**Two-legged servo walking robot kit**

**Who and why**
- For our schools catalogue: pupils build, wire and program a small robot that walks on two legs.
- Volume: 5,000 kits a year.
- Parts and packing: at most €45 a kit, tooling included.

**What it must do**
- Walk forward on a smooth, level floor at 10 mm/s or more, and turn.
- Obey a 38 kHz infrared remote.
- Take at least four plug-in analogue sensors.
- Lend its electronics to larger builds: at least 10 servos on an Uno controller, at least 30 on the long Mega one.

**Limits**
- Standing: 180 mm high, 190 mm wide, 130 mm deep, to fit our storage tray.
- Mass with cells: 400 g at most.
- Dry classrooms, 10 to 35 °C.

**Power**
- 6 V nominal from AA cells (IEC LR6, up to 14.5 × 50.5 mm).
- Also runs from a 6 V, 3 A bench supply, which must never charge the cells.
- One switch stops everything.

**Loads**
- A thumb pressing a cell home: 30 N.
- Any joint stalled at 6 V, 0.177 N m, without damage to the frame.

**Must fit**
- Our stocked 9 g servo: case 23 × 12.2 mm, ears 32 mm overall with holes 28 mm apart, 180° travel, 500°/s and 0.157 N m stall at 4.8 V.
- Uno R3 controller: 68.6 × 53.3 mm, 7 to 12 V in.
- Our construction range: M3 holes, four in a diamond 11.5 mm across.

**In the classroom**
- Built with hand tools, without soldering or glue by the pupil.
- A failed servo can be replaced in class.

**Design reasoning**

**What one ankle can lift**

The stocked servo decides how this robot walks, so I start there. On tired cells, at 4.8 V, it stalls at 0.157 N m, and I allow a third of that, 0.052 N m, for continuous work. My first mass budget is 310 g. Adding up the pieces gives more: boards and cells 197 g, body group 63 g, two legs 44 g, two feet 50 g, together about 354 g. I use the larger figure for loads.

Each leg needs one joint to shift weight and one to step. An upright hip axis swings the foot, and a fore-and-aft ankle axis tilts it. That makes four servos. A knee would add one more holder and bracket, 10.5 mm from face to axis and 29 mm from axis to web, and take the robot from 152 to about 191 mm, over the 180 mm limit. It would also add two servos to the cost.

The ankles lie 66 mm either side of the middle. Lifting the robot over one of them takes about 0.33 kg × 9.81 × 0.066 m = 0.21 N m, more than stall. A longer sole reaching under the middle doesn't reduce that moment, and two such soles would collide when the hips turn. So the robot shuffles with both feet down: one foot tilts 40° inward and the other 6° outward, while the hips swing 35° each way. I estimate 0.09 N m peak and 0.04 N m root mean square at an ankle, and 33 mm a cycle. At four moves of 0.6 s that is 14 mm/s. The hips turn 70° in 0.6 s, 117°/s against the 500°/s available.

**One joint, used four times**

A servo's output runs in its plastic cover. If the leg hung on the horn alone, that cover would take the whole overturning moment: 3.5 N on one foot, 39 mm from the hip axis, or about 0.14 N m. I therefore put the servo in a holder and straddle it with a U-shaped bracket, driven on one arm and pivoted on the other. The supports are about 34 mm apart, so each sees about 4 N.

The bracket's web stands 29 mm from the axis. The holder's far corner sweeps 23.1 mm, and the screw ends inside the web come in to 24.7 mm, which leaves 1.6 mm. The arms are 3.6 mm thick and 18.8 mm wide. At stall, bending across the drive arm at its tie holes is 177 N mm / 166 mm³, about 1 MPa. The nylon horn sees about 20 MPa at its root if its tip takes all the load. The ear screws, 28.4 mm apart, take 6 N each, and the holder's mounting screws, 11.5 mm apart, take up to 15 N.

The pivot is a steel stud with a 5.5 mm journal. It screws into a thin square nut that the servo shuts into the holder's floor. The lock nut tightens on the stud's own shoulder, 0.3 mm clear of the bracket, so tightening it cannot bind the joint.

The same holder, left empty, links the hip bracket to the ankle bracket. That makes six holders a kit from one mould.

The ankle servo sits with its shaft on the outer side, which puts the foot's centre 5.75 mm inboard of the axis and gives 172 mm over the feet. Turned the other way, the feet would measure 195 mm and miss the tray.

**Boards and cells above the hips**

Four AA cells give 6 V. Laid crosswise behind the controller they would need 4 × 15 mm. With the 68.6 mm board and 6.2 mm of USB socket that makes 135 mm, too deep. I stack instead: controller, servo shield, battery shield, 17.8 mm apart.

Four cells abreast are wider than the 53.3 mm boards, so three lie lengthwise and one across the front. Their clips have lips reaching 7.7 mm from the cell's axis. At 15 mm spacing, level neighbours would touch, so the middle cell is set back 8.7 mm.

An LR6 cell may be 49.5 to 50.5 mm long. Clips that only just touched a 50.3 mm cell would miss the shortest by 0.8 mm, so the dimples on their end contacts stand 49.1 mm apart. Each dimple is 0.8 mm high, which leaves 49.1 + 2 × 0.8 = 50.7 mm between the flats behind them. At 0.35 mm it would be 49.8 mm, and a 50.5 mm cell would jam on a contact's foot, which cannot yield. A contact leans back as it bends and bears on its dimple's lower edge, so the dimple is small and sits high, with that edge 8.6 mm above the board. There each contact springs at about 10 N/mm and holds the shortest cell with 0.2 × 10 = 2 N. The longest bends each by 0.7 mm, to 7 N and about 620 MPa, which hardened spring steel bears. To ride over the contact's 45° dimple, with friction of 0.2, it needs 7 × 1.5 = 10.5 N at each end. With about 5 N for the lips that makes 26 N, under a thumb's 30 N.

The servo shield takes the long Mega outline, 102 mm, to carry 36 servo ports. Twelve work with the Uno. It also carries six sensor ports and the infrared receiver. The controller needs at least 7 V, so a converter on the battery shield steps the cells up to 12 V. The slide switch is rated at 0.5 A and four stalled servos draw about 2.8 A, so it works a transistor behind both supplies. A second transistor shuts the cells off while a bench supply is connected.

The converter and both transistors sit under the battery shield, with a diode for the bench supply and two resettable fuses, 1.5 A for the cells and 3 A for the bench. From 6 V the diode leaves about 5.6 V behind it, so the cells' transistor, with 6 V on its gate, stays shut. The diode inside that transistor lets fresh cells give a little current but take none.

An open deck holds the controller 26 mm above the body. The heads of the cable ties on the hip brackets swing 18.4 mm above the body, and the frame's underside is at 20.2 mm.

**Making 85,000 plastic pieces a year**

A kit has 17 plastic pieces besides the bought ones. Printing 85,000 a year would not meet €45, so all are moulded in ABS from seven moulds. The body is a beam open below, with 1.5 mm side walls at the rim and the range's hole pattern on its top, sides and ends. A liner cemented inside stiffens the open side and holds nuts behind the side and end holes. Making it separately keeps both walls thin and lets each draw off a plain core.

The foot is a hollow pyramid with a separate sole, for the same reason. The deck, foot and sole need only open-and-shut moulds. The other four need slides for their holes. The studs are cold-headed, 20,000 a year, and the cell clips stamped, 40,000 a year. The shields are FR4 circuit boards, assembled and soldered before packing. Servos, controller, headers and remaining fasteners are catalogue items.

**Leads that cross two moving joints**

Each servo lead leaves by a window at the shaft end. The ankle's lead loops outside its bracket into the open link holder, where the slack lies, and out through a slit that is open at the rim, so the plug never has to pass through it. Both leads of a leg are tied to the hip bracket's upper arm, bow up beside the controller, and are tied again at the servo shield before they plug in.

**Building and repair**

The deck's nuts are pressed into the body and the liner is cemented in before packing. The pupil presses in the other nuts, bolts four holders to body and feet and the other two between the brackets, presses on the soles, drops in the pivot nuts and swings each servo in behind its lead. A servo tester runs each servo to mid-travel before its horn goes on, then the bracket slides over it, then stud, lock nut and horn screw. Deck and boards come last. A servo comes out by the reverse route, and its lead's ties are cut and replaced.

**Check against the brief**

- Walking speed and turning: to be tested. I estimate 14 mm/s against 10.
- Size: met. About 152 mm high and 109 mm deep from USB socket to receiver; 172 mm over the feet, about 175 mm with the ankle lead's loop. The limits are 180, 130 and 190 mm.
- Mass: met by estimate, 310 g budgeted and about 354 g added up, against 400 g.
- Servo and sensor ports: met, with 12, 36 and six against 10, 30 and four. Power for 30 servos: missed. At the gait's 0.25 A each they draw 7.5 A against the bench fuse's 3 A, so such builds need a heavier supply and fuse, and more than the 5 A diode and the power link's two 3 A pins.
- Infrared remote: receiver fitted, range to be tested.
- 6 V from AA cells: not shown. As drawn, the clips grip cells from 49.5 to 50.5 mm long, and the longest goes in with about 26 N. But each clip can shift about 0.25 mm in its leg holes, enough to lose the shortest cell or jam the longest. Tighter holes or a soldering jig must keep it well within 0.1 mm.
- Bench supply, cell protection and stop switch: circuit planned and its parts placed, all but the transistors' small gate resistors; to be tested.
- Stall at 0.177 N m: to be tested. Bracket and horn are lightly stressed by calculation, but the thin ABS walls under the 15 N screws are not proven. Their stress has yet to be calculated, with the screws' preload.
- 30 N on a cell: to be tested on the robot. The battery shield stands on its headers alone, and the front cell lies 17 to 21 mm ahead of the first pins of the two rows. Whether the pins can hold it level, or it needs posts under its front, must be settled first. Cells should be pressed in with the shield in the hand.
- Servo and hole pattern: met. The 23 × 12.2 mm case has a 25.2 × 12.5 mm pocket, and the M3 diamonds are 11.5 mm across.
- Controller: it fits the deck's bosses, but the converter's 12 V is the very top of its input range. A converter of lower voltage is needed, unless its output proves never to exceed 12 V.
- Dry classroom: met. There are no seals. 10 to 35 °C: not shown until the servos' heat in their holders is measured at 35 °C.
- Hand assembly and servo replacement: met, with a servo tester beside the hand tools. For a hip servo the boards and deck come off first.
- Volume: the processes suit 5,000 kits.
- €45: not costed. Moulds, parts and packing must be priced before release. One joint module, a holder with two jobs, three simple moulds and catalogue servos serve it.

I accept two weak spots. The robot cannot stand on one foot. The horn's 20 teeth leave up to 9° for the program to trim. Two I don't accept. Nothing but the program keeps the brackets off the body, and pupils write it, so the hips need stops. So do the ankles, which have only 68° of the servo's 90° free inward. The model has no stops yet. And the resettable fuse on the cells may not trip with all four servos stalled, and cannot on the 0.7 A of a single one if it carries the gait's 1 A, so a stalled servo could grow hot enough to burn a pupil. Before release, even a single stalled servo must lose its power before it gets that hot, on cells or bench supply. Still to be worked out is a cut-out for each servo that carries its share of the gait, about 0.25 A, and opens at 0.56 A, the stall on tired cells. The model still has nothing that does this.

design.py (build123d, millimetres) builds the pieces and their assembly, and ends with product, the parts list, where each made piece names the folder of its shop programs. Its other words: bodies: what moves as one, the first standing still; joins: how the copies of a body hold; joints: a tree, each at 0 in the pose drawn; cables: drawn only; order: each copy with the way it comes from, and how far; show: about six seconds of the product at work; yearly: how many are made in a year; spec: the ratings, loads, sizes and flows of such a product; drives: what moves each axis; balances: it walks, flies, swims or balances; tolerances: datums, sizes and fits that matter, by piece. Part 1 of 2:

FILE: design.py
"""Two-legged servo walker: four servo joints in moulded modules under a stack of three boards."""
from math import cos, radians, sin, tan

from build123d import *


# Module pattern: four M3 holes in a diamond
PITCH = 11.5
HALF = PITCH / 2
DIAMOND = [(HALF, 0), (0, HALF), (-HALF, 0), (0, -HALF)]
M3_HOLE = 3.3
NUT_AF, NUT_H, THIN_NUT_H, LOCK_NUT_H, POCKET_AF = 5.5, 2.4, 1.8, 4, 5.8
RIB_AF, RIB_R = 5.3, 0.6  # crush ribs that grip the smallest ISO 4032 nut
HORN_SCREW, EAR_SCREW, BOARD_SCREW = (2, 6.5), (1.7, 6), (2.2, 6.5)  # thread-forming: diameter and length
HORN_PILOT, EAR_PILOT, BOARD_PILOT = 1.6, 1.35, 1.7
DRAFT = 0.6
SLOPE = tan(radians(DRAFT))
EDGE = 1.0

# Body and its liner
BODY_W, BODY_L, BODY_H = 34, 99, 23
BODY_WALL, BODY_END, BODY_TOP = 1.5, 2.4, 1.6
BODY_TOP_R, BODY_LOW_R = 3, 2
BODY_ROOM_W, BODY_ROOM_L = BODY_W - 2 * BODY_WALL, BODY_L - 2 * BODY_END  # at the rim
SIDE_DIAMONDS, TOP_DIAMONDS, TOP_STEP = 6, 5, 1.5 * PITCH
LINER_T, LINER_R, LINER_PROUD = 2, 4, 0.8
LINER_SIDE_GAP, LINER_END_GAP = 0.15, 0.25  # filled by the cement
HIP_Y = -HALF  # the hip holders' diamond
DECK_Y = TOP_STEP

# Servo holder; the pocket takes a 9 g servo of 23 x 12.2
HOLD_TOP_L, HOLD_FLOOR_L, HOLD_W, HOLD_H = 32.5, 26.5, 21, 19.5
HOLD_R, HOLD_FLOOR, HOLD_WEB = 4, 3.4, 1.4  # the floor at the nuts' collars, and under and beside the nuts
FLOOR_POCKET, COLLAR_T = 5.9, 1.2  # square, for an ISO 7380 head or a DIN 562 nut
POCKET_L, POCKET_W = 25.2, 12.5  # the servo is swung in, lead first, with its lead through the window
BED_L, BED_TOP = 23.6, 7  # ramps below the windows centre the servo on the floor
SCREW_PITCH, PILOT_DEPTH = 28.4, 4.4  # the ear screws stand at the outer edges of the ears' holes
HOLD_SEAT = 1.7  # wall under the screw heads
CHANNEL_W = 7.4
WINDOW_W, WINDOW_H, WINDOW_Z, WINDOW_EDGE = 8.5, 8.4, 9.9, 0.6
SLIT = 1.4
VENT_D, VENT_X, VENT_Y = 1.2, 10.5, 5.2

# 9 g servo, measured from the outside of the holder's floor
SERVO_L, SERVO_W, SERVO_DEPTH = 23, 12.2, 15.9
EAR_L, EAR_T, EAR_PITCH, EAR_HOLE = 32, 2.2, 28, 2.1
SERVO_TOP, TOWER_TOP, SPLINE_TOP = 26, 29.8, 32.6
TOWER_D, SPLINE_D, SPLINE_TEETH = 11.5, 4.8, 20
LEAD_Z = 8
HORN_D, HORN_TIP_D, HORN_REACH, HORN_T = 7, 4, 13, 1.4
HORN_BASE, HORN_TOP, HORN_HOLE = 30.2, 33.4, 2.4

# Bracket
ARM_W, ARM_T, SPAN, REACH = 18.8, 3.6, 42, 29
CORNER, CORNER_R = 9, 8
WEB_T = 1.6  # under the nuts
ARM_GAP = 3.4  # holder's floor to the pivot arm
MID = SPAN / 2 - ARM_T - ARM_GAP  # the bracket's middle above the holder's floor
WEB_SHIFT = 2.5  # the web's diamond lies toward the pivot arm
TIE_HOLE, TIE_SINK, TIE_X, TIE_Y = 2.7, 0.5, 14, 4.6
DISH_D, PIVOT_DISH, DRIVE_DISH = 9.5, 0.8, 0.4
PIVOT_HOLE, PLAY, SEAT_PLAY = 5.7, 0.3, 0.1

# Pivot stud: a journal between two M3 threads
JOURNAL_D, JOURNAL_L, JOURNAL_EDGE = PIVOT_HOLE - 0.2, ARM_GAP + ARM_T - PIVOT_DISH + PLAY, 0.2
STUD_THREAD, THREAD_PITCH, STUD_IN, STUD_OUT = 3, 0.5, 3.1, 5  # it ends 0.5 short of the servo and two pitches beyond the lock nut
RELIEF_D, RELIEF_L, STUD_SLOT_W, STUD_SLOT_DEPTH = 2.4, 0.6, 0.5, 0.8
STUD_THREADS = [(RELIEF_L, STUD_IN), (-JOURNAL_L - STUD_OUT, -JOURNAL_L - RELIEF_L)]

# Foot
FOOT_W, FOOT_L, FOOT_H, FOOT_R = 51, 47, 13.5, 5
FOOT_TOP_W, FOOT_TOP_L, FOOT_TOP_R = 25, 27, 3
FOOT_RIM, FOOT_WALL, SOLE_T, SOLE_INSET = 1.6, 1.4, 1.2, 1.2
POST_D, POST_BORE, POST_GRIP, POST_PRESS = 6.9, 4.7, 3.5, 0.1  # the sole's posts in the foot's collars
POST_SLOPE = tan(radians(1))  # a taper that locks itself
POST_BAND = 0.045  # plus or minus, on the posts and on their sockets
GATE_FLAT, GATE_TURN = 0.8, 45  # off one corner of the sole, so that the gate's vestige stays clear of the foot's rebate
FOOT_AHEAD = (FOOT_TOP_L - HOLD_H) / 2  # the holder's floor is flush with the top's rear edge

# Deck
DECK_W, DECK_L, DECK_T, DECK_BAR, DECK_R = 55, 72, 2.8, 5, 3
DECK_H = 23  # body to the frame's top
BASE_D, BASE_T, STRUT_W, STRUT_T = 19.5, 2.8, 7.5, 2.8
STRUT_FOOT, SIDE_STRUT, END_STRUT = 11.8, 19.5, 29  # outer faces: at the body, and at the frame's top
BOSS_D, BOSS_H = 5.5, 3

# Boards, on the Arduino Uno and Mega pattern: x from the USB end, y from the power header's edge
P = 2.54
BOARD_W, BOARD_T, BOARD_R, UNO_L = 21 * P, 1.6, 1, 27 * P
UNO_HOLES = [(5.5 * P, P), (6 * P, 20 * P), (26 * P, 3 * P), (26 * P, 14 * P)]
MEGA_HOLES = [(38 * P, P), (35.5 * P, 20 * P)]
BOARD_HOLE, PIN, PIN_GRIP, PIN_HOLE, LEAD_HOLE = 3.2, 0.64, 0.62, 1.0, 1.3
STACK_STEP, SOCKET_H, SOCKET_W, SOCKET_DEPTH = 17.8, 8.5, 2.5, 5.7
SHIELD_FRONT, SERVO_SHIELD_END, BATTERY_SHIELD_END = -1.5, 100.5, 80.5
# Each strip: its first pin and the number of pins
POWER, DIGITAL_HIGH, DIGITAL_LOW = (11 * P, P, 8), (9.4 * P, 20 * P, 8), (18 * P, 20 * P, 8)
ANALOG_6, ANALOG_8, ANALOG_HIGH, SERIAL = (20 * P, P, 6), (20 * P, P, 8), (29 * P, P, 8), (27 * P, 20 * P, 8)
UNO_STRIPS = [POWER, DIGITAL_HIGH, DIGITAL_LOW, ANALOG_6]
UNO_SOCKETS = [POWER, (7.4 * P, 20 * P, 10), DIGITAL_LOW, ANALOG_6]
MEGA_STRIPS = [POWER, DIGITAL_HIGH, DIGITAL_LOW, ANALOG_8, ANALOG_HIGH, SERIAL]
PORTS, STRIP_H, PIN_LOW, PIN_REACH, TAIL = 18, 2.5, 3.3, 7.5, 3
MEGA_REACH, LINK_REACH = 12, STACK_STEP - BOARD_T - SOCKET_H + SOCKET_DEPTH  # of the long pins, below their board
MEGA_HEADER = (37.5 * P, 11.5 * P, 0)  # x, y and turn of each part on its board
FRONT_HEADER, REAR_HEADER = (7.5, BOARD_W / 2, 180), (70, BOARD_W / 2, 0)
SENSOR_HEADER, SENSOR_PORTS = (55, 11, 90), 6
SHIELD_TERMINAL, CAPACITOR, RECEIVER = (16.8, 48.8, 90), (22, 5, 90), (99, 49.3, 0)
RESISTOR_X, RESISTOR_Y, RESISTOR_COUNT, RESISTOR_D, RESISTOR_L = 32.5, 28, 12, 2.3, 6.3
POWER_LINK = (36, 46.5, 6)  # the strip that carries the supplies between the shields
BATTERY_TERMINAL, SWITCH = (75.5, 44, 0), (77, 13, 0)
# Power parts under the battery shield: places, and length, width and height
CONVERTER, CONVERTER_SIZE = (46, 22.5, 0), (13, 9, 4)
TRANSISTORS, TRANSISTOR_SIZE = [(46, 32, 0), (46, 40, 0)], (10, 6.6, 2.4)
DIODE, DIODE_SIZE = (57.5, 25, 0), (8, 6, 2.5)
CELL_FUSE, BENCH_FUSE, FUSE_SIZE = (64, 38.5, 0), (64, 45.5, 0), (7.4, 5.1, 1.2)
TERMINAL_PITCH, TERMINAL_H, CAGE_W, CAGE_H, CAGE_Z = 5, 10, 3.6, 4.4, 3.5
CAP_D, CAP_L, CAP_PITCH, SWITCH_PITCH = 12.5, 25, 5, 3
PLUG_L, PLUG_BITE = 14, 6  # the pins go so far in
PLUG_PORTS = {"left ankle": 4, "left hip": 5, "right hip": 11, "right ankle": 12}  # counted from the left

# AA cells (IEC LR6) and their clips
CELL_D, CELL_L, CELL_Z, CELL_STEP = 14.3, 49.5, 7.9, 15  # the shortest cell; the longest is 50.5
CLIP_BITE = 0.2  # the shortest cell springs each end contact back so far
CELL_X, CELL_STAGGER, CROSS_CELL_X = 41.5, 8.7, 6.5
CLIP_T, CLIP_R, CLIP_W = 0.3, 1.2, 8
TAB_H, FLARE_TURN, FLARE_L = 11.8, 35, 1.8  # the flare leads the cell's end in
DIMPLE_D, DIMPLE_H, DIMPLE_Z = 1.6, 0.8, 9.4  # so high that the longest cell stays off the contact's foot
CLIP_HOLE, CLIP_HOLE_Y, CLIP_HOLE_Z = 1.5, 2, 3.2
WING_X, WING_L, WING_RISE, WING_WRAP, WING_NECK, LIP_TURN, LIP_L = 3.2, 7, 60, 8, 2, 47, 0.5
SEAT_D, SEAT_H, SEAT_X = 2.6, 0.35, WING_X + WING_L / 2  # a second dimple, in the base, on which a cell of 14.5 lies
LEG_X, LEG_W, LEG_L, LEG_HOLE = 11.8, 1, 3, 1.8

# Cable ties and servo leads
STRAP_W, STRAP_T, TIE_HEAD, CORE_D = 2.2, 0.9, 4.2, 1.2
LEAD_TIE_X, LEAD_TIE_Y, LEAD_TIE_Z, LEAD_TIE_LEAN = 74, BOARD_W / 2 + 3, -4, 37  # beside the servo shield, from its middle line

LEAN, TURN, SWING, KICK = 16, 13, -48, 42

LOW = (Align.CENTER, Align.CENTER, Align.MIN)
HIGH = (Align.CENTER, Align.CENTER, Align.MAX)


def on_board(x, y, turn, z=BOARD_T):
    return Pos(x, y, z) * Rot(0, 0, turn)


def spots(place, points):
    """Points of a part's own plan, in the plan of what it stands on."""
    return [tuple((place * Pos(*p)).position)[:2] for p in points]


def row(count, pitch):
    return [(k - (count - 1) / 2) * pitch for k in range(count)]


def diamonds(centres):
    return sorted({(c + u, v) for c in centres for u, v in DIAMOND})


def hexagon(across_flats):
    return across_flats / 2 / cos(radians(30))


def nut_pocket(turn=0):
    """Hexagon with three crush ribs; an M3 nut that is pressed into it stays there."""
    with BuildSketch(mode=Mode.PRIVATE) as pocket:
        RegularPolygon(hexagon(POCKET_AF), 6, rotation=turn)
        with PolarLocations(RIB_AF / 2 + RIB_R, 3, turn + 30):
            Circle(RIB_R, mode=Mode.SUBTRACT)
    return pocket.sketch


def port_grid(rows, ports):
    return [(x, y) for x in row(rows, P) for y in row(ports, P)]


COLLAR_R = hexagon(POCKET_AF) + COLLAR_T  # round a nut's pocket
BOLTS = row(2, PITCH)
SIDE_HOLES = diamonds(row(SIDE_DIAMONDS, PITCH))
TOP_HOLES = [(v, u) for u, v in diamonds(row(TOP_DIAMONDS, TOP_STEP))]
GRID_2, GRID_3, SENSOR_GRID = port_grid(2, PORTS), port_grid(3, PORTS), port_grid(3, SENSOR_PORTS)
RECEIVER_PINS, RESISTOR_PINS = port_grid(1, 3), [(0, 0), (P, 0)]
RESISTORS = [on_board(RESISTOR_X, RESISTOR_Y + y, 0) for y in row(RESISTOR_COUNT, P)]
TERMINAL_PINS = [(0, y) for y in row(2, TERMINAL_PITCH)]
CAP_PINS = [(0, y) for y in row(2, CAP_PITCH)]
SWITCH_PINS = [(0, y) for y in row(3, SWITCH_PITCH)]
# The cells in the order of the series; each lies flat and points with its plus end along its x
CELLS = [on_board(CELL_X, BOARD_W / 2 + CELL_STEP, 180), on_board(CROSS_CELL_X, BOARD_W / 2, -90),
         on_board(CELL_X, BOARD_W / 2 - CELL_STEP, 0), on_board(CELL_X + CELL_STAGGER, BOARD_W / 2, 180)]
CLIPS = [cell * Rot(0, 0, turn) * Pos(CLIP_BITE - CELL_L / 2 - DIMPLE_H - CLIP_T, 0, 0) for cell in CELLS for turn in (0, 180)]


def strip_pins(x, y, count):
    return [(x + k * P, y) for k in range(count)]


# ---------------------------------------------------------------- mouldings

def make_body():
    """Beam, open below, with the module pattern on its top, sides and ends."""
    with BuildPart() as body:
        with BuildSketch(Plane.YZ) as side:
            Rectangle(BODY_L, BODY_H)
            fillet(side.vertices().group_by(Axis.Y)[-1], BODY_TOP_R)
            fillet(side.vertices().group_by(Axis.Y)[0], BODY_LOW_R)
        extrude(amount=BODY_W / 2, both=True)
        rims = body.faces().filter_by(Axis.X).edges()
        chamfer([e for e in rims if e.center().Z > -BODY_H / 2 + 0.01], 0.4)
        with BuildSketch(Plane.XY.offset(-BODY_H / 2)):
            RectangleRounded(BODY_ROOM_W, BODY_ROOM_L, 1)
        extrude(amount=BODY_H - BODY_TOP, taper=DRAFT, mode=Mode.SUBTRACT)
        for plane, holes, depth in ((Plane.YZ, SIDE_HOLES, BODY_W), (Plane.XZ, DIAMOND, BODY_L), (Plane.XY, TOP_HOLES, BODY_H)):
            with BuildSketch(plane):
                with Locations(*holes):
                    Circle(M3_HOLE / 2)
            extrude(amount=depth / 2, both=True, mode=Mode.SUBTRACT)
        with BuildSketch(Plane.XY.offset(BODY_H / 2 - BODY_TOP)):  # collars for the deck's nuts
            with Locations(*[(x, DECK_Y) for x in BOLTS]):
                Circle(COLLAR_R)
                add(nut_pocket(), mode=Mode.SUBTRACT)
        extrude(amount=-NUT_H)
    return body.part


LINER_W, LINER_L = BODY_ROOM_W - 2 * LINER_SIDE_GAP, BODY_ROOM_L - 2 * LINER_END_GAP
LINER_RIM, LINER_H = -BODY_H / 2 - LINER_PROUD, BODY_H - BODY_TOP + LINER_PROUD


def make_liner():
    """Frame that stiffens the body's open side; behind every hole of the sides and ends a hexagon can hold a nut."""
    with BuildPart() as liner:
        for wall, mode in ((0, Mode.ADD), (LINER_T, Mode.SUBTRACT)):
            with BuildSketch(Plane.XY.offset(LINER_RIM)):
                RectangleRounded(LINER_W - 2 * wall, LINER_L - 2 * wall, LINER_R - wall)
            extrude(amount=LINER_H, taper=DRAFT, mode=mode)
        chamfer(liner.faces().sort_by(Axis.Z)[-1].outer_wire().edges(), 0.5)
        for plane, holes, size in ((Plane.YZ, SIDE_HOLES, LINER_W), (Plane.XZ, DIAMOND, LINER_L)):
            with BuildSketch(plane):
                with Locations(*holes):
                    add(nut_pocket())
            extrude(amount=size / 2, both=True, mode=Mode.SUBTRACT)
    return liner.part


def make_holder():
    """Open box for a servo, or empty as the link between two brackets. It is bolted by its floor or a long wall."""
    with BuildPart() as holder:
        with BuildSketch(Plane.XZ):
            Polygon((-HOLD_FLOOR_L / 2, 0), (HOLD_FLOOR_L / 2, 0), (HOLD_TOP_L / 2, HOLD_H), (-HOLD_TOP_L / 2, HOLD_H), align=None)
        extrude(amount=HOLD_W / 2, both=True)
        fillet(holder.edges().group_by(Axis.Z)[1], HOLD_R)
        fillet(holder.edges().group_by(Axis.Z)[0] + holder.edges().group_by(Axis.Z)[-1], EDGE)
        for way in (1, -1):
            with BuildSketch(Plane.YZ.offset(way * (BED_L / 2 - 1))):
                with Locations((0, WINDOW_Z)):
                    RectangleRounded(WINDOW_W, WINDOW_H, 1)
            extrude(amount=way * 7, taper=-1, mode=Mode.SUBTRACT)
        ends = [face for face in holder.faces() if face.inner_wires()]
        fillet([edge for face in ends for edge in face.inner_wires()[0].edges()], WINDOW_EDGE)
        # Pocket, with channels for the screw heads and a slit through which a link holder lets the ankle's lead out
        seat = HOLD_W / 2 - HOLD_SEAT - (HOLD_H / 2 - HOLD_FLOOR) * SLOPE
        with BuildSketch(Plane.XY.offset(HOLD_FLOOR)):
            Rectangle(BED_L, POCKET_W)
            with GridLocations(PITCH, 0, 2, 1):
                Rectangle(CHANNEL_W, 2 * seat)
            with Locations((0, HOLD_W / 2)):
                Rectangle(SLIT, HOLD_W)
        extrude(amount=HOLD_H, taper=-DRAFT, mode=Mode.SUBTRACT)
        for z, length in ((HOLD_FLOOR, BED_L), (BED_TOP, POCKET_L), (HOLD_H, POCKET_L + 2 * (HOLD_H - BED_TOP) * SLOPE)):
            with BuildSketch(Plane.XY.offset(z)):
                Rectangle(length, POCKET_W + 2 * (z - HOLD_FLOOR) * SLOPE)
        loft(ruled=True, mode=Mode.SUBTRACT)
        with BuildSketch(Plane.XY.offset(HOLD_FLOOR)):  # the floor is cored round its nut collars
            Rectangle(BED_L, POCKET_W)
            with GridLocations(PITCH, 0, 2, 1):
                Rectangle(CHANNEL_W, 2 * seat)
                RectangleRounded(FLOOR_POCKET + 2 * COLLAR_T, FLOOR_POCKET + 2 * COLLAR_T, COLLAR_T, mode=Mode.SUBTRACT)
        extrude(amount=HOLD_WEB - HOLD_FLOOR, taper=DRAFT, mode=Mode.SUBTRACT)
        with BuildSketch(Plane.XY.offset(HOLD_H - 0.6)):  # lead-in
            Rectangle(POCKET_L - 0.2, POCKET_W)
            with Locations((0, HOLD_W / 2)):
                Rectangle(SLIT, HOLD_W)
        extrude(amount=0.6, taper=-35, mode=Mode.SUBTRACT)
        with BuildSketch(Plane.XZ):  # the far pair lets the key through
            with Locations(*[(x, HOLD_H / 2) for x in BOLTS]):
                Circle(M3_HOLE / 2)
        extrude(amount=HOLD_W, both=True, mode=Mode.SUBTRACT)
        with BuildSketch():
            with GridLocations(PITCH, 0, 2, 1):
                Circle(M3_HOLE / 2)
            with GridLocations(2 * VENT_X, 2 * VENT_Y, 2, 2):
                Circle(VENT_D / 2)
        extrude(amount=HOLD_FLOOR, mode=Mode.SUBTRACT)
        with BuildSketch(Plane.XY.offset(HOLD_FLOOR)):  # pockets for a screw's head, or for the pivot's nut, which the servo shuts in
            with GridLocations(PITCH, 0, 2, 1):
                Rectangle(FLOOR_POCKET, FLOOR_POCKET)
        extrude(amount=HOLD_WEB - HOLD_FLOOR, taper=DRAFT, mode=Mode.SUBTRACT)
        with BuildSketch(Plane.XY.offset(HOLD_H)):
            with GridLocations(SCREW_PITCH, 0, 2, 1):
                Circle(EAR_PILOT / 2)
        extrude(amount=-PILOT_DEPTH, taper=DRAFT, mode=Mode.SUBTRACT)
    return holder.part


def horn_outline(play):
    with BuildSketch(mode=Mode.PRIVATE) as outline:
        Circle(HORN_D / 2 + play)
        root, tip = HORN_D / 2 - 0.6 + play, HORN_TIP_D / 2 + play
        Polygon((0, -root), (HORN_REACH, -tip), (HORN_REACH, tip), (0, root), align=None)
        with Locations((HORN_REACH, 0)):
            Circle(tip)
    return outline.sketch


def make_bracket():
    """U about the joint's axis z: the web toward +x, the horn's arm on top, the pivot's arm below."""
    out, tip = SPAN / 2, -ARM_W / 2 - 1
    inner, web, cut = out - ARM_T, REACH - ARM_T, CORNER - ARM_T * (1 - tan(radians(22.5)))
    with BuildPart() as bracket:
        with BuildSketch(Plane.XZ) as side:
            outside = [(tip, out), (REACH - CORNER, out), (REACH, out - CORNER)]
            inside = [(web, inner - cut), (web - cut, inner - (web - cut) * SLOPE), (tip, inner - tip * SLOPE)]
            Polygon(*[(x, -z) for x, z in outside], *outside[::-1], *inside[::-1], *[(x, -z) for x, z in inside], align=None)
            fillet([v for v in side.vertices() if v.X > 0 and (v.X > web + 1 or abs(v.Y) > inner + 1)], CORNER_R)
            fillet([v for v in side.vertices() if 0 < v.X < web + 0.1 and abs(v.Y) < inner], CORNER_R - ARM_T)
        extrude(amount=ARM_W, both=True)
        with BuildSketch():
            with BuildLine():
                far, wide = REACH + 1, ARM_W / 2 + (REACH + 1) * SLOPE
                flank = Line((far, wide), (0, ARM_W / 2))
                TangentArc((0, ARM_W / 2), (0, -ARM_W / 2), tangent=flank % 1)
                Polyline((0, -ARM_W / 2), (far, -wide), (far, wide))
            make_face()
        extrude(amount=SPAN, both=True, mode=Mode.INTERSECT)
        flanks = [f for f in bracket.faces() if abs(f.normal_at().Y) > 0.9 or f.center().X < -3]
        fillet([e for f in flanks for e in f.edges() if abs(e.center().X) > 0.01], EDGE)
        # The horn slides into its seat from the arm's tip
        with BuildSketch(Plane.XY.offset(HORN_TOP - MID).rotated((0, DRAFT, 0))):
            add(horn_outline(SEAT_PLAY))
            Polygon((0, HORN_D / 2 + SEAT_PLAY), (tip, HORN_D / 2 + 0.4), (tip, -HORN_D / 2 - 0.4), (0, -HORN_D / 2 - SEAT_PLAY), align=None)
        extrude(amount=-ARM_T, mode=Mode.SUBTRACT)
        for way, depth, hole in ((1, DRIVE_DISH, HORN_HOLE), (-1, PIVOT_DISH, PIVOT_HOLE)):
            with BuildSketch(Plane.XY.offset(way * out)):
                Circle(DISH_D / 2)
            extrude(amount=-way * depth, taper=40, mode=Mode.SUBTRACT)
            with Locations(Plane(origin=(0, 0, way * out), x_dir=(1, 0, 0), z_dir=(0, 0, way))):
                Hole(hole / 2, out)
                with Locations((TIE_X, TIE_Y), (TIE_X, -TIE_Y)):
                    CounterSinkHole(TIE_HOLE / 2, TIE_HOLE / 2 + TIE_SINK, out, 90)
        with BuildSketch(Plane.YZ.offset(REACH)):
            with Locations(*[(u, v - WEB_SHIFT) for u, v in DIAMOND]):
                Circle(M3_HOLE / 2)
        extrude(amount=-ARM_T, mode=Mode.SUBTRACT)
        with BuildSketch(Plane.YZ.offset(REACH - WEB_T)):
            with Locations(*[(u, v - WEB_SHIFT) for u, v in DIAMOND]):
                add(nut_pocket(30))
        extrude(amount=-ARM_T, mode=Mode.SUBTRACT)
    return bracket.part


def make_stud():
    """Pivot on which the bracket turns. One shoulder stops on the holder's floor, and the lock nut seats on the other, clear of the bracket."""
    with BuildPart() as stud:  # the inner thread has a locking patch, which is left out
        Cylinder(JOURNAL_D / 2, JOURNAL_L, align=HIGH)
        chamfer(stud.edges().filter_by(GeomType.CIRCLE), JOURNAL_EDGE)
        for shoulder, length in ((Plane.XY, STUD_IN), (Plane.XY.offset(-JOURNAL_L).reverse(), STUD_OUT)):
            with BuildSketch(shoulder):
                Circle(RELIEF_D / 2)
            extrude(amount=RELIEF_L)
            with BuildSketch(shoulder.offset(RELIEF_L)):
                Circle(STUD_THREAD / 2)
            extrude(amount=length - RELIEF_L)
        with Locations((0, 0, -JOURNAL_L - STUD_OUT)):
            Box(STUD_THREAD, STUD_SLOT_W, STUD_SLOT_DEPTH, align=LOW, mode=Mode.SUBTRACT)
    return stud.part


FOOT_BOLTS = [(x, -FOOT_AHEAD) for x in BOLTS]
FOOT_CEILING = FOOT_H - FOOT_WALL
SOLE_W, SOLE_L, SOLE_R = FOOT_W - 2 * SOLE_INSET - 0.2, FOOT_L - 2 * SOLE_INSET - 0.2, FOOT_R - SOLE_INSET - 0.1
POST_TOP = FOOT_CEILING - NUT_H - PLAY
SOLE_GATE = Pos(SOLE_W / 2 - SOLE_R, SOLE_L / 2 - SOLE_R) * Rot(0, 0, GATE_TURN) * Pos(SOLE_R - GATE_FLAT, 0)  # the flat's middle, x outward


def make_foot():
    """Hollow cut-off pyramid with a rebate for the sole; two collars under its top take the nuts and, below them, the sole's posts."""
    thick = FOOT_WALL * 1.35  # the wall, measured level
    part_way = (FOOT_CEILING - FOOT_RIM) / (FOOT_H - FOOT_RIM)
    socket, bore = POST_GRIP + PLAY, (POST_D - POST_PRESS) / 2
    with BuildPart() as foot:
        for z, w, l, r in ((0, FOOT_W - 0.8, FOOT_L - 0.8, FOOT_R - 0.4), (FOOT_RIM / 3, FOOT_W, FOOT_L, FOOT_R),
                           (FOOT_RIM, FOOT_W - 0.4, FOOT_L - 0.4, FOOT_R - 0.2), (FOOT_H, FOOT_TOP_W, FOOT_TOP_L, FOOT_TOP_R)):
            with BuildSketch(Plane.XY.offset(z)):
                RectangleRounded(w, l, r)
        loft(ruled=True)
        with BuildSketch(Plane.XY.offset(SOLE_T)):
            RectangleRounded(FOOT_W - 2 * thick, FOOT_L - 2 * thick, FOOT_R - 1)
        with BuildSketch(Plane.XY.offset(FOOT_CEILING)):
            RectangleRounded(FOOT_W + (FOOT_TOP_W - FOOT_W) * part_way - 2 * thick, FOOT_L + (FOOT_TOP_L - FOOT_L) * part_way - 2 * thick, 1.5)
        loft(ruled=True, mode=Mode.SUBTRACT)
        with BuildSketch():
            RectangleRounded(FOOT_W - 2 * SOLE_INSET, FOOT_L - 2 * SOLE_INSET, FOOT_R - SOLE_INSET)
        extrude(amount=SOLE_T, mode=Mode.SUBTRACT)
        with Locations(*[(x, y, FOOT_CEILING - NUT_H - socket) for x, y in FOOT_BOLTS]):
            Cone(COLLAR_R, COLLAR_R + 0.2, NUT_H + socket, align=LOW)
            Cone(bore + POST_GRIP * POST_SLOPE, bore - PLAY * POST_SLOPE, socket, align=LOW, mode=Mode.SUBTRACT)
        with BuildSketch(Plane.XY.offset(FOOT_CEILING)):
            with Locations(*FOOT_BOLTS):
                add(nut_pocket())
        extrude(amount=-NUT_H, mode=Mode.SUBTRACT)
        with Locations(Plane.XY.offset(FOOT_H)):
            with Locations(*FOOT_BOLTS):
                Hole(M3_HOLE / 2, FOOT_WALL)
    return foot.part


def make_sole():
    """Plate that closes the foot, pressed in by two posts. Turned round, it lands on the collars and does not go in."""
    height = POST_TOP - SOLE_T
    with BuildPart() as sole:  # a piece of its own, so that the foot has even walls
        with BuildSketch():
            RectangleRounded(SOLE_W, SOLE_L, SOLE_R)
            with Locations(SOLE_GATE):
                Rectangle(SOLE_R, 2 * SOLE_R, align=(Align.MIN, Align.CENTER), mode=Mode.SUBTRACT)
        extrude(amount=SOLE_T, taper=2)
        with Locations(*[(x, y, SOLE_T) for x, y in FOOT_BOLTS]):
            Cone(POST_D / 2 + height * POST_SLOPE, POST_D / 2, height, align=LOW)
            chamfer(sole.edges().group_by(Axis.Z)[-1], 0.3)
            Cone(POST_BORE / 2 - height * POST_SLOPE, POST_BORE / 2, height, align=LOW, mode=Mode.SUBTRACT)
        fillet([e for e in sole.edges() if abs(e.center().Z - SOLE_T) < 0.01 and abs(e.center().X) < PITCH and abs(e.center().Y) < PITCH], 0.5)
    return sole.part


DECK_BOSSES = [(y - BOARD_W / 2, UNO_L / 2 - x) for x, y in UNO_HOLES]


def strut_inside(reach):
    """The inner face of a strut that meets the frame at reach: its radius on the base and at the frame's top."""
    lean = (reach - STRUT_FOOT) / DECK_H
    thick = STRUT_T * (1 + lean ** 2) ** 0.5
    return STRUT_FOOT + BASE_T * lean - thick, reach - thick


def make_deck():
    """Frame for the controller, on four struts that rise from a round base."""
    with BuildPart() as deck:
        with BuildSketch(Plane.XY.offset(DECK_H)):
            RectangleRounded(DECK_W, DECK_L, DECK_R)
        extrude(amount=-DECK_T, taper=2)
        fillet(deck.edges().group_by(Axis.Z)[0] + deck.edges().group_by(Axis.Z)[-1], EDGE)
        with BuildSketch(Plane.XY.offset(DECK_H)) as opening:
            Rectangle(DECK_W - 2 * DECK_BAR, DECK_L - 2 * DECK_BAR)
            with Locations(*DECK_BOSSES):
                Circle(BOSS_D / 2 + 2.2, mode=Mode.SUBTRACT)
            for turn, reach in ((0, SIDE_STRUT), (90, END_STRUT), (180, SIDE_STRUT), (270, END_STRUT)):
                tongue = strut_inside(reach)[1]
                Polygon((tongue, -STRUT_W / 2 - 0.6), (tongue + 8, -STRUT_W - 0.6), (tongue + 8, STRUT_W + 0.6), (tongue, STRUT_W / 2 + 0.6), align=None, rotation=turn, mode=Mode.SUBTRACT)
            fillet([v for v in opening.vertices() if abs(v.X) > DECK_W / 2 - DECK_BAR - 0.1 and abs(v.Y) > DECK_L / 2 - DECK_BAR - 0.1], 2)
        extrude(amount=-DECK_T, mode=Mode.SUBTRACT)
        with BuildSketch(Plane.XY.offset(BASE_T)):
            Circle(BASE_D / 2)
        extrude(amount=-BASE_T, taper=15)
        for plane, across, reach in ((Plane.XZ, Plane.YZ, SIDE_STRUT), (Plane.YZ, Plane.XZ, END_STRUT)):
            low, high = strut_inside(reach)
            with BuildPart() as struts:
                with BuildSketch(plane) as side:
                    right = [(STRUT_FOOT, 0), (reach, DECK_H), (high, DECK_H), (low, BASE_T)]
                    Polygon(*right, *[(-r, z) for r, z in right[::-1]], align=None)
                    fillet(side.vertices().group_by(Axis.Y)[0], 4)
                extrude(amount=STRUT_W, both=True)
                with BuildSketch(across):
                    Polygon((-STRUT_W / 2, 0), (STRUT_W / 2, 0), (STRUT_W / 2 + DECK_H * SLOPE, DECK_H), (-STRUT_W / 2 - DECK_H * SLOPE, DECK_H), align=None)
                extrude(amount=DECK_L, both=True, mode=Mode.INTERSECT)
                outside = [face for face in struts.faces() if face.normal_at().Z < -0.2]
                fillet([edge for face in outside for edge in face.edges() if abs(edge.center().dot(plane.z_dir)) > 1], EDGE)
        with BuildSketch(Plane.XY.offset(DECK_H - EDGE)):
            with Locations(*DECK_BOSSES):
                Circle(BOSS_D / 2)
        extrude(amount=BOSS_H + EDGE, taper=3)
        with BuildSketch(Plane.XY.offset(DECK_H + BOSS_H)):
            with Locations(*DECK_BOSSES):
                Circle(BOARD_PILOT / 2)
        extrude(amount=-BOSS_H - DECK_T, taper=DRAFT, mode=Mode.SUBTRACT)
        with Locations(Plane.XY.offset(BASE_T)):
            with Locations(*DIAMOND):
                Hole(M3_HOLE / 2, BASE_T)
    return deck.part


# ---------------------------------------------------------------- cell clip

WING_R = CELL_D / 2
WING_CORNER = (WING_R - (CELL_Z - CLIP_T) * cos(radians(WING_RISE))) / sin(radians(WING_RISE))
CLIP_WAIST = WING_CORNER - CLIP_R * tan(radians(WING_RISE / 2))  # half the flat between the wings
WING_FLANK = (WING_R * sin(radians(WING_RISE)) - WING_CORNER) / cos(radians(WING_RISE)) - CLIP_R * tan(radians(WING_RISE / 2))
WING_ARC = 90 - WING_RISE + WING_WRAP
# Each flange from its root: (bend, inside radius, flat length after it); a positive bend turns up
WING = [(WING_RISE, CLIP_R, WING_FLANK), (WING_ARC, WING_R, WING_NECK), (-LIP_TURN, CLIP_R, LIP_L)]
TAB = [(90, CLIP_R, TAB_H - CLIP_R - CLIP_T), (-FLARE_TURN, CLIP_R, FLARE_L)]
LEG = [(-90, CLIP_R, LEG_L - CLIP_R)]
TAB_ROOT, SHOULDER, CLIP_L = CLIP_R + CLIP_T, WING_X - 1, LEG_X + LEG_W / 2
# Each flange with the middle of its root, its direction and its width
FLANGES = [(LEG, LEG_X, way * CLIP_WAIST, way * 90, LEG_W) for way in (1, -1)] + [(TAB, TAB_ROOT, 0, 180, CLIP_W)]
FLANGES += [(WING, WING_X + WING_L / 2, way * CLIP_WAIST, way * 90, WING_L) for way in (1, -1)]
CLIP_LEGS = [(LEG_X, way * (CLIP_WAIST + CLIP_R - 0.2)) for way in (1, -1)]  # the holes take the legs' bends too


def flange(bends):
    """Section of a strip that leaves the origin along +x and is bent as listed."""
    with BuildSketch(mode=Mode.PRIVATE) as section:
        with BuildLine():
            ends = []
            for z in (0, CLIP_T):
                at, way = Vector(0, z), Vector(1, 0)
                for angle, radius, flat in bends:
                    arc = JernArc(at, way, radius + (CLIP_T - z if angle > 0 else z), angle)
                    way = arc % 1
                    at = Line(arc @ 1, arc @ 1 + way * flat) @ 1
                ends.append(at)
            Line(*ends)
            Line((0, 0), (0, CLIP_T))
        make_face()
    return section.sketch


def make_clip():
    """Spring clip for one end of a cell: a flared end contact with a dimple, a seat between two wings, two solder legs."""
    with BuildPart() as clip:
        with BuildSketch():
            half = [(TAB_ROOT, CLIP_W / 2), (SHOULDER, CLIP_W / 2), (SHOULDER, CLIP_WAIST), (CLIP_L, CLIP_WAIST)]
            Polygon(*[(x, -y) for x, y in half], *half[::-1], align=None)
        extrude(amount=CLIP_T)
        for bends, x, y, turn, width in FLANGES:
            extrude(Pos(x, y) * Rot(0, 0, turn) * Rot(90, 0, 0) * flange(bends), amount=width / 2, both=True)
        for plane, centre, diameter, height in ((Plane.YZ, (0, DIMPLE_Z), DIMPLE_D, DIMPLE_H), (Plane.XY, (SEAT_X, 0), SEAT_D, SEAT_H)):
            for face, mode in ((CLIP_T, Mode.ADD), (0, Mode.SUBTRACT)):
                with BuildSketch(plane.offset(face)):
                    with Locations(centre):
                        Circle(diameter / 2 + height)
                extrude(amount=height, taper=45, mode=mode)
        with BuildSketch(Plane.YZ):
            with Locations((CLIP_HOLE_Y, CLIP_HOLE_Z)):
                Circle(CLIP_HOLE / 2)
        extrude(amount=CLIP_T, mode=Mode.SUBTRACT)
    return clip.part


# ---------------------------------------------------------------- boards

def shield(end, drilled):
    with BuildPart() as board:
        with BuildSketch():
            with Locations(((SHIELD_FRONT + end) / 2, BOARD_W / 2)):
                RectangleRounded(end - SHIELD_FRONT, BOARD_W, BOARD_R)
            for diameter, points in drilled:
                with Locations(*points):
                    Circle(diameter / 2, mode=Mode.SUBTRACT)
        extrude(amount=BOARD_T)
    return board.part


def make_servo_shield():
    pins = [p for strip in (*MEGA_STRIPS, POWER_LINK) for p in strip_pins(*strip)] + [p for place in RESISTORS for p in spots(place, RESISTOR_PINS)]
    for place, points in ((MEGA_HEADER, GRID_2), (FRONT_HEADER, GRID_3), (REAR_HEADER, GRID_3), (SENSOR_HEADER, SENSOR_GRID), (CAPACITOR, CAP_PINS), (RECEIVER, RECEIVER_PINS)):
        pins += spots(on_board(*place), points)
    return shield(SERVO_SHIELD_END, [(PIN_HOLE, pins), (LEAD_HOLE, spots(on_board(*SHIELD_TERMINAL), TERMINAL_PINS)), (BOARD_HOLE, MEGA_HOLES)])


def make_battery_shield():
    pins = [p for strip in (*UNO_STRIPS, POWER_LINK) for p in strip_pins(*strip)] + spots(on_board(*SWITCH), SWITCH_PINS)
    legs = [p for clip in CLIPS for p in spots(clip, CLIP_LEGS)]
    return shield(BATTERY_SHIELD_END, [(PIN_HOLE, pins), (LEAD_HOLE, spots(on_board(*BATTERY_TERMINAL), TERMINAL_PINS)), (LEG_HOLE, legs)])


# ---------------------------------------------------------------- bought: servo

def spline_outline():
    with BuildSketch(mode=Mode.PRIVATE) as outline:
        Polygon(*[Vector(SPLINE_D / 2 - 0.25 * (k % 2), 0).rotate(Axis.Z, k * 180 / SPLINE_TEETH) for k in range(2 * SPLINE_TEETH)], align=None)
    return outline.sketch


def make_servo_case():
    """Base, middle case and gear cover of a 9 g servo; its lead leaves at +x."""
    base = HOLD_H - SERVO_DEPTH
    with BuildPart() as case:
        with BuildSketch(Plane.XY.offset(base)):
            with Locations((-HALF, 0)):
                RectangleRounded(SERVO_L, SERVO_W, 0.8)
        extrude(amount=SERVO_TOP - base)
        chamfer(case.edges().group_by(Axis.Z)[0] + case.edges().group_by(Axis.Z)[-1], 0.3)
        for z in (LEAD_Z + 1, HOLD_H - 1.5):  # seams
            with BuildSketch(Plane.XY.offset(z)):
                with Locations((-HALF, 0)):
                    Rectangle(SERVO_L + 1, SERVO_W + 1)
                    RectangleRounded(SERVO_L - 0.4, SERVO_W - 0.4, 0.6, mode=Mode.SUBTRACT)
            extrude(amount=0.25, mode=Mode.SUBTRACT)
        with BuildSketch(Plane.XY.offset(HOLD_H)):
            with Locations((-HALF, 0)):
                RectangleRounded(EAR_L, SERVO_W, 0.8)
                with GridLocations(EAR_PITCH, 0, 2, 1):
                    Circle(EAR_HOLE / 2, mode=Mode.SUBTRACT)
                with GridLocations(EAR_L - 1, 0, 2, 1):
                    Rectangle(2, 1.1, mode=Mode.SUBTRACT)
        extrude(amount=EAR_T)
        with BuildSketch(Plane.XY.offset(SERVO_TOP - 0.3)):
            Circle(TOWER_D / 2 - 0.1)
            with Locations((-HALF - 0.5, 0)):
                Circle(2.7)
        extrude(amount=TOWER_TOP - SERVO_TOP + 0.3)
        chamfer(case.edges().group_by(Axis.Z)[-1], 0.3)
        with Locations((0, 0, TOWER_TOP)):
            Hole(SPLINE_D / 2 + 0.05, TOWER_TOP - SERVO_TOP + 1)
        with Locations(Plane(origin=(-HALF, 0, base), z_dir=(0, 0, -1))):  # the case screws' wells
            with GridLocations(2 * VENT_X - 1.4, 2 * VENT_Y - 1.4, 2, 2):
                Hole(1.1, 0.6)
    return case.part


def make_servo_output():
    with BuildPart() as output:
        with Locations((0, 0, SERVO_TOP - 1)):
            Cylinder(SPLINE_D / 2, HORN_BASE - SERVO_TOP + 1, align=LOW)
        extrude(Pos(0, 0, HORN_BASE) * spline_outline(), amount=SPLINE_TOP - HORN_BASE)
        with Locations((0, 0, SPLINE_TOP)):
            Hole(HORN_PILOT / 2, 5.5)
    return output.part


def make_horn():
    with BuildPart() as horn:
        extrude(Pos(0, 0, HORN_TOP - PLAY) * horn_outline(0), amount=-HORN_T)
        with Locations((0, 0, HORN_BASE)):
            Cylinder(HORN_D / 2, HORN_TOP - HORN_BASE, align=LOW)
        extrude(Pos(0, 0, HORN_BASE) * spline_outline(), amount=SPLINE_TOP - HORN_BASE, mode=Mode.SUBTRACT)
        with Locations((0, 0, HORN_TOP)):
            Hole(HORN_HOLE / 2)
            with Locations(*[(HORN_REACH - 2.5 * k, 0) for k in range(4)]):
                Hole(0.5)
    return horn.part


def make_plug():
    """Three-way servo plug, standing on edge; its mouth is at x = 0."""
    with BuildPart() as plug:
        Box(PLUG_L, P - 0.1, 3 * P, align=(Align.MIN, Align.CENTER, Align.CENTER))
        chamfer(plug.edges().filter_by(Axis.X).group_by(Axis.Y)[0], 0.5)  # key
        with BuildSketch(Plane.YZ):
            with GridLocations(0, P, 1, 3):
                Rectangle(PIN_GRIP, PIN_GRIP)
        extrude(amount=PLUG_BITE, mode=Mode.SUBTRACT)
        with BuildSketch(Plane.YZ.offset(PLUG_L)):
            with GridLocations(0, P, 1, 3):
                Rectangle(1.5, 1.7)
        extrude(amount=PLUG_BITE - PLUG_L, mode=Mode.SUBTRACT)
    return plug.part


# ---------------------------------------------------------------- bought: controller and connectors

def socket_strip(count, floor):
    """Socket housing on 2.54 mm pitch for 0.64 mm square pins; its first pin is at the origin."""
    with BuildPart(mode=Mode.PRIVATE) as strip:
        with Locations(((count - 1) * P / 2, 0)):
            Box(count * P, SOCKET_W, SOCKET_H, align=LOW)
        for size, depth in ((PIN_GRIP, SOCKET_H - floor), (1.3, 0.6)):
            with BuildSketch(Plane.XY.offset(SOCKET_H)):
                with Locations(*strip_pins(0, 0, count)):
                    Rectangle(size, size)
            extrude(amount=-depth, mode=Mode.SUBTRACT)
    return strip.part


def make_stack_socket(count):
    return socket_strip(count, 0)


def make_stack_pins(count, length=STACK_STEP):
    """The contacts of a socket; the tails of a stacking header stand on the floor of the socket below."""
    with BuildPart() as pins:
        with Locations(*[(x, y, SOCKET_H - SOCKET_DEPTH) for x, y in strip_pins(0, 0, count)]):
            Box(PIN, PIN, length, align=HIGH)
    return pins.part


def make_controller():
    with BuildPart() as board:
        with BuildSketch():
            edge = UNO_L - P
            Polygon((0, 0), (edge, 0), (edge, P), (UNO_L, 2 * P), (UNO_L, 15 * P), (edge, 16 * P), (edge, BOARD_W - 1.5), (edge - 1.5, BOARD_W), (0, BOARD_W), align=None)
            with Locations(*UNO_HOLES):
                Circle(BOARD_HOLE / 2, mode=Mode.SUBTRACT)
        extrude(amount=BOARD_T)
    return board.part


def make_controller_parts():
    """The controller's sockets, barrel jack (5.5 x 2.1), processor, regulator and USB chip."""
    with BuildPart() as parts:
        with BuildSketch(Plane.YZ.offset(-1.8)):
            with Locations((3 * P, 5.5)):
                RectangleRounded(9, 11, 0.5)
        extrude(amount=3.5)
        with BuildSketch(Plane.YZ):
            with Locations((3 * P, 6.3)):
                Circle(4.2)
            with Locations((3 * P, 3.15)):
                Rectangle(8.4, 6.3)
        extrude(amount=11.5)
        with BuildSketch(Plane.YZ.offset(-1.8)):
            with Locations((3 * P, 6.3)):
                Circle(3.1)
                Circle(1, mode=Mode.SUBTRACT)
        extrude(amount=9, mode=Mode.SUBTRACT)
        for x, y, length, width, height in ((46.5, 16.5, 35.5, 10, 4), (46.5, 16.5, 35, 6.5, 7.5), (7.5, 17.5, 3.5, 6.5, 1.7), (20, 34.5, 5, 5, 1), (25 * P, 11 * P, 2 * P, 3 * P, STRIP_H)):
            with Locations((x, y)):
                Box(length, width, height, align=LOW)
        add([Pos(x, y) * socket_strip(count, SOCKET_H - SOCKET_DEPTH) for x, y, count in UNO_SOCKETS])
    return parts.part


def make_controller_cans():
    """The controller's USB-B socket, crystal, capacitors and reset button."""
    with BuildPart() as cans:
        with Locations((1.8, 15 * P)):
            Box(16, 12, 11, align=LOW)
        with BuildSketch(Plane.YZ.offset(-6.2)):
            with Locations((15 * P, 5.8)):
                Polygon((-4.2, -3.9), (4.2, -3.9), (4.2, 2.3), (2.6, 3.9), (-2.6, 3.9), (-4.2, 2.3), align=None)
                Rectangle(5.6, 3.2, mode=Mode.SUBTRACT)
        extrude(amount=8.5, mode=Mode.SUBTRACT)
        with BuildSketch():
            with Locations((18.5, 26)):
                SlotOverall(11, 4.5)
            with Locations((6, 49)):
                Rectangle(6, 6)
        extrude(amount=3.3)
        with Locations((6, 49)):
            Cylinder(1.6, 4.5, align=LOW)
        with Locations((18.5, 9), (25.5, 9)):
            Cylinder(3.1, 5.6, align=LOW)
    return cans.part


def pin_strip(rows, ports):
    with BuildPart(mode=Mode.PRIVATE) as strip:
        Box(rows * P, ports * P - 0.2, STRIP_H, align=LOW)
        with Locations(*port_grid(rows, ports)):
            Box(PIN_GRIP, PIN_GRIP, STRIP_H, align=LOW, mode=Mode.SUBTRACT)
    return strip.part


def make_angled_header(ports):
    return pin_strip(3, ports)


def make_angled_pins(ports):
    """Three rows of pins, bent toward +x one above the other: signal on top, supply, ground."""
    with BuildPart() as pins:
        with BuildPart(mode=Mode.PRIVATE) as port:
            with BuildSketch(Plane.XZ):
                for k, x in enumerate(row(3, P)[::-1]):
                    top, back, end = PIN_LOW + k * P + PIN / 2, x - PIN / 2, P + PIN_REACH
                    Polygon((back, -TAIL), (back + PIN, -TAIL), (back + PIN, top - PIN), (end, top - PIN), (end, top), (back + PIN, top), (back, top - PIN), align=None)
            extrude(amount=PIN / 2, both=True)
        with GridLocations(0, P, 1, ports):
            add(port.part)
    return pins.part


def make_long_header(rows, ports):
    return pin_strip(rows, ports)


def make_long_pins(rows, ports, reach):
    with BuildPart() as pins:
        with Locations(*[(x, y, -TAIL) for x, y in port_grid(rows, ports)]):
            Box(PIN, PIN, TAIL + reach, align=LOW)
    return pins.part


def make_terminal():
    """Two-way screw terminal; the wires enter from +x."""
    with BuildPart() as terminal:
        with BuildSketch(Plane.XZ):
            Polygon((-3.8, 0), (3.8, 0), (3.8, 6.5), (2.6, TERMINAL_H), (-2.6, TERMINAL_H), (-3.8, 6.5), align=None)
        extrude(amount=TERMINAL_PITCH, both=True)
        with Locations(*TERMINAL_PINS):
            Cylinder(0.5, CAGE_Z, align=LOW, mode=Mode.SUBTRACT)
            with Locations((0, 0, CAGE_Z)):
                Cylinder(1.7, TERMINAL_H, align=LOW, mode=Mode.SUBTRACT)
            with Locations((1, 0, CAGE_Z)):
                Box(6, CAGE_W, CAGE_H, mode=Mode.SUBTRACT)
    return terminal.part


def make_terminal_cages():
    """The terminal's metal: for each way a cage, its screw and its solder pin."""
    with BuildPart() as cages:
        with Locations(*[(x, y, CAGE_Z) for x, y in TERMINAL_PINS]):
            Cylinder(0.5, 2 * CAGE_Z, align=HIGH)
            Cylinder(1.7, 5.5, align=LOW)
            with Locations((0.7, 0)):
                Box(5.4, CAGE_W, CAGE_H)
            with Locations((1.5, 0)):
                Cylinder(1.1, 4, rotation=(0, 90, 0), mode=Mode.SUBTRACT)
            with Locations((0, 0, 5.5)):
                Box(4, 0.6, 1.6, mode=Mode.SUBTRACT)
    return cages.part


def make_capacitor():
    """Radial can, laid on the board along +x."""
    with BuildPart() as can:
        with Locations((2 + CAP_L / 2, 0, CAP_D / 2)):
            Cylinder(CAP_D / 2, CAP_L, rotation=(0, 90, 0))
        fillet(can.edges().filter_by(GeomType.CIRCLE), 0.8)
        for x, y in CAP_PINS:
            with BuildLine() as lead:
                FilletPolyline((x, y, -TAIL), (x, y, CAP_D / 2), (3, y, CAP_D / 2), radius=1)
            with BuildSketch(Plane.XY.offset(-TAIL)):
                with Locations((x, y)):
                    Circle(0.3)
            sweep(path=lead.line)
    return can.part


def make_resistor():
    """Axial resistor, standing, with its upper lead bent down beside it."""
    top = RESISTOR_L + 1.8
    with BuildPart() as resistor:
        Cylinder(RESISTOR_D / 2, RESISTOR_L, align=LOW)
        fillet(resistor.edges().filter_by(GeomType.CIRCLE), 0.5)
        with BuildLine() as lead:
            FilletPolyline((0, 0, -TAIL), (0, 0, top), (P, 0, top), (P, 0, -TAIL), radius=1)
        with BuildSketch(Plane.XY.offset(-TAIL)):
            Circle(0.3)
        sweep(path=lead.line)
    return resistor.part


def make_receiver():
    """Infrared receiver of the TSOP382 outline, on three legs; its lens looks along +x."""
    legs, height = 2, 6.95
    with BuildPart() as receiver:
        with Locations((0, 0, legs)):
            Box(2.8, 5, height, align=LOW)
        chamfer(receiver.edges().group_by(Axis.Z)[-1], 0.3)
        with Locations((1.4, 0, legs + height - 2.3)):
            Sphere(2)
        with Locations(*[(x, y, -TAIL) for x, y in RECEIVER_PINS]):
            Box(0.5, 0.7, TAIL + legs, align=LOW)
    return receiver.part


def make_switch():
    """Angled slide switch; its knob points to +x."""
    with BuildPart() as switch:
        Box(5, 11.5, 5, align=LOW)
        with Locations((2, 0, 2.6)):
            Box(1.4, 7, 3.2, mode=Mode.SUBTRACT)
        with Locations(*SWITCH_PINS):
            Cylinder(0.4, TAIL, align=HIGH)
    return switch.part


def make_switch_knob():
    with BuildPart() as knob:
        with Locations((1.7, 0, 2.6)):
            Box(0.8, 7, 3.2)
        with Locations((3.3, -1.6, 2.6)):
            Box(4, 3, 3)
    return knob.part

def make_power_part(length, width, height):
    """Surface-mounted part, as a plain block."""
    with BuildPart() as block:
        Box(length, width, height, align=LOW)
        chamfer(block.edges().group_by(Axis.Z)[-1], 0.3)
    return block.part


def make_cell():
    with BuildPart() as cell:
        Cylinder(CELL_D / 2, CELL_L - 1.2, align=LOW)
        chamfer(cell.edges().filter_by(GeomType.CIRCLE), 0.4)
        Cylinder(2.55, CELL_L, align=LOW)
    return cell.part


def make_tie(width, height):
    """Cable tie, drawn tight round width x height, with its head on top at -x."""
    with BuildPart() as tie:
        with BuildSketch(Plane.XZ):
            RectangleRounded(width + 2 * STRAP_T, height + 2 * STRAP_T, STRAP_T + 0.3)
            RectangleRounded(width, height, 0.3, mode=Mode.SUBTRACT)
        extrude(amount=STRAP_W / 2, both=True)
        with BuildSketch(Plane.XY.offset(height / 2)):
            with Locations((TIE_HEAD / 2 - width / 2 - STRAP_T, 0)):
                RectangleRounded(TIE_HEAD, TIE_HEAD, 0.8)
        extrude(amount=3.2)
    return tie.part


# ---------------------------------------------------------------- bought: fasteners

def make_button_screw(length):
    with BuildPart() as screw:
        with BuildSketch(Plane.XZ):
            with BuildLine():
                Polyline((1.15, 1.65), (0, 1.65), (0, -length), (1.15, -length), (1.5, 0.36 - length), (1.5, 0), (2.85, 0), (2.85, 0.25))
                RadiusArc((2.85, 0.25), (1.15, 1.65), -3)
            make_face()
        revolve(axis=Axis.Z)
        with BuildSketch(Plane.XY.offset(1.65)):
            RegularPolygon(hexagon(2), 6)
        extrude(amount=-1.1, mode=Mode.SUBTRACT)
    return screw.part


def make_tapping_screw(d, length):
    rim, crown = (0.95 * d, 0.4 * d), (0.65 * d, 0.83 * d)
    with BuildPart() as screw:
        with BuildSketch(Plane.XZ):
            with BuildLine():
                Polyline(crown, (0, crown[1]), (0, -length), (0.2, -length), (d / 2, 0.8 * d - length), (d / 2, 0), (rim[0], 0), rim)
                RadiusArc(rim, crown, -d / 2)
            make_face()
        revolve(axis=Axis.Z)
        with Locations((0, 0, crown[1])):
            Box(d, 0.5, 1, align=HIGH, mode=Mode.SUBTRACT)
            Box(0.5, d, 1, align=HIGH, mode=Mode.SUBTRACT)
    return screw.part


def make_nut(height):
    """M3 nut; what stands above a full nut's height is the collar of a nylon ring."""
    flats = min(height, NUT_H)
    with BuildPart() as nut:
        with BuildSketch():
            RegularPolygon(hexagon(NUT_AF), 6)
        extrude(amount=flats)
        with BuildSketch(Plane.XZ):
            Polygon((0, 0), (2.7, 0), (3.3, 0.4), (3.3, flats - 0.4), (2.7, flats), (0, flats), align=None)
        revolve(axis=Axis.Z, mode=Mode.INTERSECT)
        if height > flats:
            Cylinder(2.6, height, align=LOW)
            fillet(nut.edges().group_by(Axis.Z)[-1], 0.6)
        Hole(1.5)
    return nut.part


def make_square_nut():
    """Thin square M3 nut, DIN 562."""
    with BuildPart() as nut:
        Box(NUT_AF, NUT_AF, THIN_NUT_H, align=LOW)
        Hole(STUD_THREAD / 2)
    return nut.part


# ---------------------------------------------------------------- places
# A joint's frame: on the servo's shaft at the outside of the holder's floor, z along the shaft, x toward the lead.
# side is -1 on the left and 1 on the right.

FLIP = Rot(180, 0, 0)
LINK = Pos(REACH, 0, -WEB_SHIFT) * Rot(90, 90, 0)  # the link holder on the hip bracket


def holder_in(side):
    return Pos(-HALF, 0, 0) * Rot(0, 0, 90 + 90 * side)


def bracket_in(side, angle):
    return Pos(0, 0, MID) * Rot(0, 0, angle - 90 * side)


def hip_in(side):
    return Pos(side * (BODY_W + HOLD_W) / 2, HIP_Y + HALF, -HOLD_H / 2) * Rot(0, 0, 90)


def ankle_bracket_in(side):
    """The ankle bracket under the link holder, its horn's arm to the front."""
    return Location(Plane((side * WEB_SHIFT, -HOLD_W / 2 - REACH, HOLD_H / 2), (0, 1, 0), (side, 0, 0)))


def foot_in(side):
    return Location(Plane((-HALF, side * (HOLD_W / 2 + FOOT_H), HOLD_H / 2 + FOOT_AHEAD), (side, 0, 0), (0, -side, 0)))


def leg(side, hip_angle, ankle_angle):
    """Frames in the body: hip, hip bracket, link holder, ankle bracket, ankle, foot."""
    hip = hip_in(side)
    upper = hip * bracket_in(side, hip_angle)
    lower = upper * LINK * ankle_bracket_in(side)
    ankle = lower * bracket_in(side, -ankle_angle).inverse()
    return hip, upper, upper * LINK, lower, ankle, ankle * foot_in(side)


SIDES = (-1, 1)
ANGLES = {"left hip": -TURN, "right hip": SWING, "left ankle": LEAN, "right ankle": -KICK}
LEGS = [leg(-1, ANGLES["left hip"], ANGLES["left ankle"]), leg(1, ANGLES["right hip"], ANGLES["right ankle"])]
PELVIS = LEGS[0][-1].inverse()  # the left sole lies on the floor
HIPS, UPPERS, LINKS, LOWERS, ANKLES, FEET = ([PELVIS * frames[k] for frames in LEGS] for k in range(6))
JOINTS, BRACKETS = HIPS + ANKLES, UPPERS + LOWERS
HOLDERS = [joint * holder_in(side) for joint, side in zip(JOINTS, SIDES * 2)] + LINKS
DECK = PELVIS * Pos(0, DECK_Y, BODY_H / 2)
UNO = DECK * Pos(-BOARD_W / 2, UNO_L / 2, DECK_H + BOSS_H) * Rot(0, 0, -90)
SERVO_SHIELD, BATTERY_SHIELD = UNO * Pos(0, 0, STACK_STEP), UNO * Pos(0, 0, 2 * STACK_STEP)
WALL_SCREWS = [holder * Pos(x, HOLD_SEAT - HOLD_W / 2, HOLD_H / 2) * Rot(-90, 0, 0) for holder in HOLDERS for x in BOLTS]
FLOOR_SCREWS = [link * Pos(x, 0, HOLD_WEB) for link in LINKS for x in BOLTS]
BODY_NUTS = [PELVIS * Pos(side * (BODY_ROOM_W / 2 - BODY_H / 2 * SLOPE), HIP_Y + y, 0) * Rot(0, -90 * side, 0) * Rot(0, 0, 30) for side in SIDES for y in BOLTS]
FOOT_NUTS = [foot * Pos(x, y, FOOT_CEILING) * FLIP for foot in FEET for x, y in FOOT_BOLTS]
WEB_NUTS = [bracket * Pos(REACH - WEB_T, y, z - WEB_SHIFT) * Rot(0, -90, 0)
            for bracket, pair in zip(BRACKETS, [DIAMOND[::2]] * 2 + [DIAMOND[1::2]] * 2) for y, z in pair]
STRIPS = [(SERVO_SHIELD, strip) for strip in MEGA_STRIPS] + [(BATTERY_SHIELD, strip) for strip in UNO_STRIPS]
STACKS = {n: [board * Pos(x, y, BOARD_T) for board, (x, y, count) in STRIPS if count == n] for n in (6, 8)}
SERVO_HEADERS = [SERVO_SHIELD * on_board(*place) for place in (FRONT_HEADER, REAR_HEADER)]
UNDER_HEADER = SERVO_SHIELD * on_board(*MEGA_HEADER, z=0) * FLIP
LINK_X, LINK_Y, LINK_WAYS = POWER_LINK
LINK_SOCKET = SERVO_SHIELD * Pos(LINK_X, LINK_Y, BOARD_T)
LINK_HEADER = BATTERY_SHIELD * on_board(LINK_X + (LINK_WAYS - 1) * P / 2, LINK_Y, 90, z=0) * FLIP
PLUGS = [SERVO_HEADERS[1] * Pos(P + PIN_REACH - PLUG_BITE, row(PORTS, P)[PLUG_PORTS[name]], PIN_LOW + P) for name in ANGLES]
TERMINALS = [SERVO_SHIELD * on_board(*SHIELD_TERMINAL), BATTERY_SHIELD * on_board(*BATTERY_TERMINAL)]
HIP_TIE, SHIELD_TIE, LEAD_TIE = (2 * TIE_Y - STRAP_T, ARM_T + 1.6), (5.2, BOARD_T + 4), (4, 2.8)
HIP_TIES = [upper * Pos(TIE_X, 0, SPAN / 2 - ARM_T - 0.2 + HIP_TIE[1] / 2) * Rot(0, 0, 90 * side) for upper, side in zip(UPPERS, SIDES)]
